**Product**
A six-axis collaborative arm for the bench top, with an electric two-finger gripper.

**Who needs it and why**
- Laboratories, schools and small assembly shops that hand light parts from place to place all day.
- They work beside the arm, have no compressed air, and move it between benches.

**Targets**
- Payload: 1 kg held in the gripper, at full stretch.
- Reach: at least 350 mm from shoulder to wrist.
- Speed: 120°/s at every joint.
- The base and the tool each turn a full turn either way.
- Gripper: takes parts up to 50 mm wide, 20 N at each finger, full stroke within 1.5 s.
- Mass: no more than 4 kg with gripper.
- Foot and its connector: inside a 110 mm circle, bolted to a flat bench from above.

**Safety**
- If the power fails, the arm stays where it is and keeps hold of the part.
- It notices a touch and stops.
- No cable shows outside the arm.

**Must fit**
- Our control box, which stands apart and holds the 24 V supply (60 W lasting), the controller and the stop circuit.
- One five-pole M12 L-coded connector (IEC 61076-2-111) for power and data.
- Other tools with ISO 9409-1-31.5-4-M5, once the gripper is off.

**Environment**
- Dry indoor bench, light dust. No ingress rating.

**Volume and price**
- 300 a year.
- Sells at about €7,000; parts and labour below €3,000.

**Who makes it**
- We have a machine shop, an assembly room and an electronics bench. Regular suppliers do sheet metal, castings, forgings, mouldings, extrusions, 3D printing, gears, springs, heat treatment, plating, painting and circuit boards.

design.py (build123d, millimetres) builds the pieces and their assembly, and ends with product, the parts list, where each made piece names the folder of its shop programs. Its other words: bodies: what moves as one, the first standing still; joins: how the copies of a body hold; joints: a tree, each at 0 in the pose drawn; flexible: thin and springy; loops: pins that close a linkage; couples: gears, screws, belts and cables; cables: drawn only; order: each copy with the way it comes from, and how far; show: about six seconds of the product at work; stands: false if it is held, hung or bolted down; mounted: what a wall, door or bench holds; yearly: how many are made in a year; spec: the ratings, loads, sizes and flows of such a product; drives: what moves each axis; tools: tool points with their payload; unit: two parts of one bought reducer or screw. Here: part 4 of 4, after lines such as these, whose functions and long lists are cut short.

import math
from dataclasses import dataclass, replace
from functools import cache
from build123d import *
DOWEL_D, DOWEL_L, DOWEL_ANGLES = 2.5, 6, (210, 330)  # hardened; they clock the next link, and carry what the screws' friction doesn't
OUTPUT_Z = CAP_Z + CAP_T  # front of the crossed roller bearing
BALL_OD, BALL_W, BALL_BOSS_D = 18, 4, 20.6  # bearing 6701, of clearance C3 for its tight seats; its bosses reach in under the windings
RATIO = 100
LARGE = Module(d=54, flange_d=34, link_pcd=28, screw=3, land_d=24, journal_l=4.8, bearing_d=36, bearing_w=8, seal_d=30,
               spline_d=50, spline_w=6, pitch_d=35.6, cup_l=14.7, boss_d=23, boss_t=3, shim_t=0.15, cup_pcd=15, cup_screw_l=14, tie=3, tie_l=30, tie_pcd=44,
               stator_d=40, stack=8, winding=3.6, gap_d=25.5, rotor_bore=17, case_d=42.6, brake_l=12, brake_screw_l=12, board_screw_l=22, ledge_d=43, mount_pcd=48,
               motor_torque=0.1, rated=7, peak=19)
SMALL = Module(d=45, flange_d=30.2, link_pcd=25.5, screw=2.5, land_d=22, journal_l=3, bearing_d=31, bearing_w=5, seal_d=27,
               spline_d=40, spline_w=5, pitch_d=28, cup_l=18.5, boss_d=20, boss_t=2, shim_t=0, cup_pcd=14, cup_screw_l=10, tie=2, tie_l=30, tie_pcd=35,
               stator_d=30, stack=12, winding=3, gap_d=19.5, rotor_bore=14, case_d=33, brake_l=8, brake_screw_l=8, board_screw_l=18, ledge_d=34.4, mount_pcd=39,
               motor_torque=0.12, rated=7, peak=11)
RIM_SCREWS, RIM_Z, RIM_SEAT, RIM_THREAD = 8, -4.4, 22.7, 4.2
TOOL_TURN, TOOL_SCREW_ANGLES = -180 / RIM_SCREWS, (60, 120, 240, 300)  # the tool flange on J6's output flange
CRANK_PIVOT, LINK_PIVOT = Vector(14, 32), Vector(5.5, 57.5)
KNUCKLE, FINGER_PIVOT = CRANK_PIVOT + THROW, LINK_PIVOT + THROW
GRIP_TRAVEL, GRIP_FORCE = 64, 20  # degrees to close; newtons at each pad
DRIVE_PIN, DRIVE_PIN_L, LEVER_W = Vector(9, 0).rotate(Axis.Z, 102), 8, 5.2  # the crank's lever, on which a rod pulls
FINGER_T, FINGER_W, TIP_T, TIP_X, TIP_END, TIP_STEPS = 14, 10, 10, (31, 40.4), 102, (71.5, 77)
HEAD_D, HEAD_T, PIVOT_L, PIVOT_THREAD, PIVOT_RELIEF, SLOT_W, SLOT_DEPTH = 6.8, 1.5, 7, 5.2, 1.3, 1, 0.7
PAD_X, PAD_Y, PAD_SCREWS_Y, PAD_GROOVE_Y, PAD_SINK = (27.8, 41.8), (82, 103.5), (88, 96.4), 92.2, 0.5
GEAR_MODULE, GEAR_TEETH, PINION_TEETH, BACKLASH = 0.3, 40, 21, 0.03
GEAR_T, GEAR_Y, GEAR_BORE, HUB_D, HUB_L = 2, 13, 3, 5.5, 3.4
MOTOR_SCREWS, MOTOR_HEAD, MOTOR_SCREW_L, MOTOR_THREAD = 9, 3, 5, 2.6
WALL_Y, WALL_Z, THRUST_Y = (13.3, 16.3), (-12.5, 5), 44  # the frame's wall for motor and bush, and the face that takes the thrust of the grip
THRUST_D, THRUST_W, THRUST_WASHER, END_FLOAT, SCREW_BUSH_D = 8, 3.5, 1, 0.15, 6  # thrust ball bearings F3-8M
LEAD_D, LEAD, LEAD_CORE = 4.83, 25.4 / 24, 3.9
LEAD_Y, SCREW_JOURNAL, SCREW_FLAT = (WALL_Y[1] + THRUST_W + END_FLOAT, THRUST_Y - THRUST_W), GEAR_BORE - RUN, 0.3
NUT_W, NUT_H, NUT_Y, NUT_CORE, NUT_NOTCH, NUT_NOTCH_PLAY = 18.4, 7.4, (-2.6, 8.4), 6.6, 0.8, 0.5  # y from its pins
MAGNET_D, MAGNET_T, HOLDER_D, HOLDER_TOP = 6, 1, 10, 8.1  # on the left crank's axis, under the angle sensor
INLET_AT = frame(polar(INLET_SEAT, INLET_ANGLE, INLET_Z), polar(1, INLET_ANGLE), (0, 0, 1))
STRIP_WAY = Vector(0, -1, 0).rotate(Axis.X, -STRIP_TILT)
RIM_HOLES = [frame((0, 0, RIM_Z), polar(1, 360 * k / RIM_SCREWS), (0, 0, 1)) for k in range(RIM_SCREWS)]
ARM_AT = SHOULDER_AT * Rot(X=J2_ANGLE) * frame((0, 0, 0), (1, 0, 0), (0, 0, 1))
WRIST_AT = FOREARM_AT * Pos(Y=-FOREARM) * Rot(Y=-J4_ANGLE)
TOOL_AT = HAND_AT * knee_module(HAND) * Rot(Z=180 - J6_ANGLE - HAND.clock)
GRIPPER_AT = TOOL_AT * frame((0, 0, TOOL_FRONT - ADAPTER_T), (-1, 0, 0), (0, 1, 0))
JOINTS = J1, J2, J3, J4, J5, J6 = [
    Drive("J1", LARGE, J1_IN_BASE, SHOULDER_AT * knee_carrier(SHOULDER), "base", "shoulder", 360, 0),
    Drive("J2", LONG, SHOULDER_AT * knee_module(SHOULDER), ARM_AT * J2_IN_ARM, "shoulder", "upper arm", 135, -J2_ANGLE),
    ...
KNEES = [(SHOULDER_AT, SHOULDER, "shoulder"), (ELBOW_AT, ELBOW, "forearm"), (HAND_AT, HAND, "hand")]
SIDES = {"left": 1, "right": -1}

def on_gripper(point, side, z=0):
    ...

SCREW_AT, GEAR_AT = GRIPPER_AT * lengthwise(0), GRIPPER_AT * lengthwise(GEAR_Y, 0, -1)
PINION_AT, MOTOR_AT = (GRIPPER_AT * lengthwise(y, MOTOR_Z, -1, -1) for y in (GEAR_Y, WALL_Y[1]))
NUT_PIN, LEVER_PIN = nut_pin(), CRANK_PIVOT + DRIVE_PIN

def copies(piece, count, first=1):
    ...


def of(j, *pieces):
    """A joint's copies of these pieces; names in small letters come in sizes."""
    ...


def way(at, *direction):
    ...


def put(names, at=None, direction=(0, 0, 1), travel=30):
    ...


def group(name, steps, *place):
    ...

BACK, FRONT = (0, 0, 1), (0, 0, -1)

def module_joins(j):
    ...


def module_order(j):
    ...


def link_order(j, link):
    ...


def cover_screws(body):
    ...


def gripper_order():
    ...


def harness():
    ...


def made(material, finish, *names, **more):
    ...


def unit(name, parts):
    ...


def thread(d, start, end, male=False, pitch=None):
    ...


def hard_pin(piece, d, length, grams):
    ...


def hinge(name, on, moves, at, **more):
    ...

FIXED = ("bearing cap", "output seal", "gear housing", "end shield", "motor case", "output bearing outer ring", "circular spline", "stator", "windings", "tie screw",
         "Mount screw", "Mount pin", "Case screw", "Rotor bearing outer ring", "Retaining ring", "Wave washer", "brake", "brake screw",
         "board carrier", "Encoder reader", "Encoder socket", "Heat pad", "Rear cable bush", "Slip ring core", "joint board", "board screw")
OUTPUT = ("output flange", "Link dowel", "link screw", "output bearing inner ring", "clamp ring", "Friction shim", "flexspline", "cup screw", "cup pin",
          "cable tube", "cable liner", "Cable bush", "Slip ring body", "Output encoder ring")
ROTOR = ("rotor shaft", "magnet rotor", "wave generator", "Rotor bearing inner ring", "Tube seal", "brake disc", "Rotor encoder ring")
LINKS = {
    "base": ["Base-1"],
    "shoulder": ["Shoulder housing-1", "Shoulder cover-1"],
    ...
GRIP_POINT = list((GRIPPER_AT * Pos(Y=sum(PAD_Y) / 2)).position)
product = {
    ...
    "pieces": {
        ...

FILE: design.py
        **made("stainless steel 303", "stainless steel", "Motor pinion"),
        **made("stainless steel 303", "stainless steel", "Lead screw", threads=[thread(LEAD_D, *[(0, 0, y) for y in LEAD_Y], True, LEAD)]),
        **made("phosphor bronze", "bronze", "Lead nut", threads=[thread(LEAD_D, (0, NUT_NOTCH, 0), (0, NUT_Y[1], 0), pitch=LEAD)]),
        **unit(f"thrust ball bearing F3-8M, {GEAR_BORE} x {THRUST_D} x {THRUST_W}, 590 N static", {
            "Thrust bearing seat ring": ("bearing steel", "bright steel", 0.3), "Thrust bearing shaft ring": ("bearing steel", "bright steel", 0.55)}),
        **unit(f"sintered bronze bush {GEAR_BORE} x {SCREW_BUSH_D} x 3", {"Lead screw bush": ("sintered bronze", "bronze", 0.4)}),
        **made("PA12", "grey plastic", "Magnet holder"),
        **unit(f"disc magnet {MAGNET_D} x {MAGNET_T}, N42, magnetised across its diameter", {"Sensor magnet": ("neodymium", "nickel", 0.2)}),
        **made("phosphor bronze", "bronze", "Drive rod", "Input gear"),
        **made("free-cutting steel 11SMnPb30", "blackened steel", "Pivot screw", threads=[thread(2.5, (0, 0, -PIVOT_L - PIVOT_RELIEF), (0, 0, -PIVOT_L - PIVOT_THREAD), True)]),
        **made("rubber NBR", "black rubber", "Pad", "Cable bush", "Rear cable bush"),
        **unit("micro metal gear motor N30 high power, 50 to 1, 12 V, 650 rpm, 0.05 N m, 0.13 N m stalled", {
            "Gripper motor": ("steel", "zinc steel", 8.5, {"threads": [thread(1.6, (0, side * MOTOR_SCREWS / 2, 0), (0, side * MOTOR_SCREWS / 2, -MOTOR_THREAD)) for side in (-1, 1)]}),
            "Gripper motor shaft": ("steel", "steel", 0.7)}),
        **made("free-cutting steel 11SMnPb30", "blackened steel", "Crank axle"),
        **{piece: {"bought": name} for name, pieces in {
            "ISO4762 M2x4": ["Inlet board screw", "Earth screw"], "ISO4762 M2x5": ["Gripper board screw"],
            "ISO4762 M2x6": ["Cover screw", "Shell screw", "Shell side screw"], f"ISO4762 M2x{LARGE.board_screw_l}": ["Board screw"], f"ISO4762 M2x{SMALL.board_screw_l}": ["Small board screw"],
            "ISO4762 M3x8": ["Large link screw"], "ISO4762 M2.5x8": ["Link screw", "Tool flange screw"], "ISO4762 M2.5x10": ["Mount screw"],
            "ISO10642 M2x6": ["Case screw"], "ISO10642 M2x12": ["Pad screw"], "ISO10642 M2.5x6": ["Frame screw"], "ISO4026 M2x2": ["Set screw"],
            "ISO2338 3x10": ["Mount pin"], "ISO2338 3x12": ["Link pin"], "ISO2338 5x8": ["Tool pin"],
            "INSERT M2x4": ["Shell insert"]}.items() for piece in pieces},
        **hard_pin("Link dowel", DOWEL_D, DOWEL_L, 0.2),
        **hard_pin("Drive pin", DOWEL_D, DRIVE_PIN_L, 0.3),
        "Rim screw": {"bought": "ISO4762 M2x6", "finish": "stainless steel"},
        **unit(f"countersunk screw ISO 7046 M1.6 x {MOTOR_SCREW_L}", {"Motor screw": ("steel", "zinc steel", 0.08, {"threads": [thread(1.6, (0, 0, -0.8), (0, 0, -MOTOR_SCREW_L), True)]})}),
    },
    "bodies": {
        **{body: [*own, *[name for name, _ in cover_screws(body)], *[name for j in JOINTS for name in of(j, *FIXED * (j.on == body), *OUTPUT * (j.moves == body))]]
           for body, own in LINKS.items()},
        **{j.rotor: of(j, *ROTOR) for j in JOINTS},
        "pinion": ["Gripper motor shaft-1", "Motor pinion-1", "Set screw-2"],
        "lead screw": ["Lead screw-1", "Input gear-1", "Set screw-1", *copies("Thrust bearing shaft ring", 2)],
        "nut": ["Lead nut-1", *copies("Drive pin", 2, 3)],
        "left crank": ["Crank-1", "Drive pin-1", "Magnet holder-1", "Sensor magnet-1"],
        "right crank": ["Crank-2", "Drive pin-2"],
        **{f"{name} rod": [f"Drive rod-{k}"] for k, name in enumerate(SIDES, 1)},
        **{f"{name} link": [f"{name.title()} inner link-1", f"Link pin-{k}"] for k, name in enumerate(SIDES, 1)},
        **{f"{name} finger": [f"{name.title()} finger-1", f"Pad-{k}", *copies("Pad screw", 2, 2 * k - 1), *copies("Pivot screw", 2, 2 * k - 1)] for k, name in enumerate(SIDES, 1)},
    },
    "joins": [  # glue between metals is retaining compound; screws in metal have threadlocker
        *[join for j in JOINTS for join in module_joins(j)],
        ["Light strip-1", "Wrist cap-1", "glue"], ["Light board-1", "Wrist cap-1", "glue"], ["Port plug-1", "Adapter-1", "press"],
        ["Tool socket-1", "Tool flange-1", "glue"], ["Tool plug-1", "Adapter-1", "glue"], ["Tool pin-1", "Adapter-1", "press"],
        ["Magnet holder-1", "Crank-1", "glue"], ["Sensor magnet-1", "Magnet holder-1", "glue"],
        *[[name, "Gripper frame-1", "press"] for name in ("Lead screw bush-1", *copies("Crank axle", 2))],
        *[[insert, "Lower shell-1", "press"] for insert in copies("Shell insert", 2)],  # knurled, and melted in
        *[join for k, name in enumerate(SIDES, 1) for join in (
            [f"Drive pin-{k}", f"Crank-{k}", "press"], [f"Drive pin-{k + 2}", "Lead nut-1", "press"], [f"Link pin-{k}", f"{name.title()} inner link-1", "press"])],
    ],
    "joints": [  # no hard stops: the controller keeps each axis in its range, and the links apart
        *[hinge(j.name, j.on, j.moves, j.at * Pos(Z=OUTPUT_Z + j.m.bearing_w / 2), range=[-j.limit - j.posed, j.limit - j.posed]) for j in JOINTS],
        *[hinge(j.rotor, j.on, j.rotor, j.at * Pos(Z=j.m.front_ball_z + BALL_W / 2)) for j in JOINTS],
        hinge("grip", "tool", "left crank", on_gripper(CRANK_PIVOT, 1), range=[0, GRIP_TRAVEL]),
        hinge("right crank", "tool", "right crank", on_gripper(CRANK_PIVOT, -1)),
        hinge("nut", "tool", "nut", SCREW_AT * Pos(Z=NUT_PIN.Y), type="slide"),
        *[hinge(f"{name} rod", f"{name} crank", f"{name} rod", on_gripper(LEVER_PIN, side)) for name, side in SIDES.items()],
        hinge("lead screw", "tool", "lead screw", SCREW_AT * Pos(Z=sum(WALL_Y) / 2)),
        hinge("pinion", "tool", "pinion", MOTOR_AT),
        *[hinge(f"{name} link", "tool", f"{name} link", on_gripper(LINK_PIVOT, side)) for name, side in SIDES.items()],
        *[hinge(f"{name} knuckle", f"{name} crank", f"{name} finger", on_gripper(KNUCKLE, side)) for name, side in SIDES.items()],
    ],
    "loops": [{"between": between, "at": list(on_gripper(pin, side).position), "axis": way(GRIPPER_AT, 0, 0, 1)} for name, side in SIDES.items()
              for between, pin in (([f"{name} finger", f"{name} link"], FINGER_PIVOT), ([f"{name} rod", "nut"], NUT_PIN))],
    "couples": [
        *[{"follows": j.rotor, "drive": j.name, "ratio": -RATIO, "between": of(j, "wave generator", "flexspline"), "unit": True} for j in JOINTS],
        {"follows": "lead screw", "drive": "nut", "ratio": -360 / LEAD, "between": ["Lead screw-1", "Lead nut-1"]},
        {"follows": "pinion", "drive": "lead screw", "ratio": GEAR_TEETH / PINION_TEETH, "between": ["Motor pinion-1", "Input gear-1"]},
    ],

    # Rated is the lasting torque: no more than motor torque x 100 x 70%, nor than the gear's limit for mean load. In N m:
    # J1 and J2 pass their torque by friction: six M3 12.9 screws at 3.5 kN hold 48 N m on the cup's shim, 22 to 36 N m through the inner ring and 27 to 45 N m in the next link.
    #   The hardened cup pins alone bear the peak at 280 MPa.
    # Gripper: 20 N at both pads take 1.56 N m at the cranks and 183 N at the nut; the motor gives 0.05 x 40/21 x 90% x 2 pi x 39% / 1.06 mm = 198 N. The screw locks itself.
    #   Its rated and peak torque hold for the last 8 degrees of closing, where the grip asks most; the lasting torque is 1.34 N m at mid stroke and 1.06 N m when open.
    #   The whole stroke of 55 mm is 7.6 mm at the nut and 13.7 turns of the motor's shaft: 1.3 s.
    "drives": [
        *[{"joint": j.name, "by": of(j, "stator", "magnet rotor"), "rated": j.m.rated, "peak": j.m.peak, "speed": 120, "brake": True} for j in JOINTS],
        {"joint": "grip", "by": ["Gripper motor-1", "Gripper motor shaft-1"], "rated": 1.6, "peak": 2, "speed": 50, "brake": False},
    ],
    "tools": [{"on": "Gripper frame-1", "at": GRIP_POINT, "payload_kg": 1}],
    # Supply: 24 V, 2.5 A (6 A for a second) from the controller's box.
    #   Inlet socket -> inlet board (4 A slow fuse, under the plugs' 5 A a pin; clamp diode) -> J1 -> J2 -> J3 -> J4 -> J5 -> J6: 24 V, 0 V and a CAN pair,
    #   which ends in 120 ohm on the J6 board. Earth goes to the base.
    #   J6 board -> tool socket -> tool plug -> gripper board: 0 V, an RS-485 pair of the tool's own, and 24 V through an electronic fuse of 0.8 A (the contacts bear 2 A).
    #   That fuse is off at power-up and drops out on an overload or a short; the controller turns it on at the user's word, and off when the tool no longer answers, so the bare pads are dead.
    #   No lead fits a neighbouring socket of another pin-out: the bus has 4 pins at 2 mm, a motor 6 at 2 mm, the inlet 6 at 1.5 mm (two of 3 A a pole), the tool's line on J6's board 5 at 1.5 mm (one empty).
    #   3.3 V, 0.25 A: made on each joint board and on the gripper board for its controller, transceivers and sensors.
    # Stop button: a contactor in the box parts the rail from the supply and shorts it through 2.2 ohm, so that a sinking arm can hold up no more than 7 V.
    #   Under 20 V each board's converter stops by itself: the bridges sleep and all six brakes close.
    # Every joint passes the bus through a slip ring (seven rings a pole, 7 A), so that no wire is twisted. A plug goes on its crimped contacts after the wires have
    #   passed the joint; a loop of spare length lets it be pushed home through the cover's opening.
    # Motors J1 to J6: three phase leads each to the bridge on their joint board (J2, the largest: 2.1 A rated, 4 A peak; the plug bears 5 A a pin, the bridge 8 A).
    #   The bridge loses 1.5 W at most, through the heat pad and the carrier to the motor case.
    # Brakes J1 to J6: two leads each to the board's switch (24 V, 0.17 A at most, of 0.47 A), which is off in reset.
    # Light: its lead comes from two pads of J5's board, behind a 250 mA fuse; it has a plug of its own, and a loop that lets the cap rise 60 mm.
    # Encoders: each reader plugs into the underside of its joint board, and gives the angles of the rotor's ring and of the output's ring.
    # Gripper motor: two leads to the H-bridge on the gripper board (12 V mean), whose shunt measures the grip and limits it to 0.66 A, 0.065 N m at the motor's shaft.
    #   An angle sensor on that board reads the magnet on the left crank's axis.
    "cables": harness(),
    "order": [
        put("Base-1"), *module_order(J1), put("Inlet socket-1", INLET_AT),
        *[put(names, Location(), FRONT) for names in ("Earth tag-1", "Earth screw-1", copies("Standoff", 2), "Inlet board-1", copies("Inlet board screw", 2))],
        *link_order(J1, "Shoulder housing-1"), *module_order(J2), *link_order(J2, "Upper arm-1"), *module_order(J3), *link_order(J3, "Elbow housing-1"),
        *module_order(J4), *link_order(J4, "Wrist link-1"), *module_order(J5), *link_order(J5, "Hand housing-1"), *module_order(J6),
        put("Tool flange-1", TOOL_AT, FRONT), put(copies("Tool flange screw", len(TOOL_SCREW_ANGLES)), TOOL_AT, FRONT), put("Tool socket-1", TOOL_AT, FRONT),
        *group("gripper", gripper_order(), TOOL_AT, FRONT),
        *[put(name, TOOL_AT * place, BACK, 8) for name, place in zip(copies("Rim screw", RIM_SCREWS), RIM_HOLES)],
        *[put(LINKS[body][1], at, (-1, 0, 0), 38) for at, _, body in KNEES], put("Arm cover-1", ARM_AT), put("Neck cover-1", WRIST_AT, (0, -1, 0), 25),
        *group("cap", [put("Wrist cap-1"), put("Light strip-1", WRIST_AT, STRIP_WAY), put("Light board-1", WRIST_AT, FRONT)], WRIST_AT),
        *[put(name, place, BACK, 55) for body in LINKS for name, place in cover_screws(body)],
    ],
    "show": [
        {"move": {"J1": -40, "J2": -3, "J3": -23, "J4": 96, "J5": 71, "J6": 0}, "seconds": 1.5},
        {"move": {"J2": -13, "J3": -14, "J5": 52}, "seconds": 0.8},
        {"move": {"grip": 34}, "seconds": 0.7},
        {"move": {"J2": 6, "J3": -15, "J5": 72}, "seconds": 0.8},
        {"move": {"J1": 45, "J6": 90}, "seconds": 1.2},
        {"move": {"J2": -6, "J3": -3, "J5": 48}, "seconds": 0.8},
        {"move": {"grip": 0}, "seconds": 0.7},
        {"move": {"J1": 0, "J2": 0, "J3": 0, "J4": 0, "J5": 0, "J6": 0}, "seconds": 1.5},
    ],
    "stands": False,
    "mounted": ["Base-1"],
    "spec": {"grams": 3600, "volts": 24, "watts": 60,  # the mass is an estimate: 3.2 kg of arm and 0.4 kg of gripper with its adapter
             "loads": [{"on": f"{name.title()} finger-1", "newtons": GRIP_FORCE, "way": way(GRIPPER_AT, side, 0, 0),
                        "at": list(on_gripper(Vector(TIP_X[0], sum(PAD_Y) / 2), side).position)} for name, side in SIDES.items()]},
}
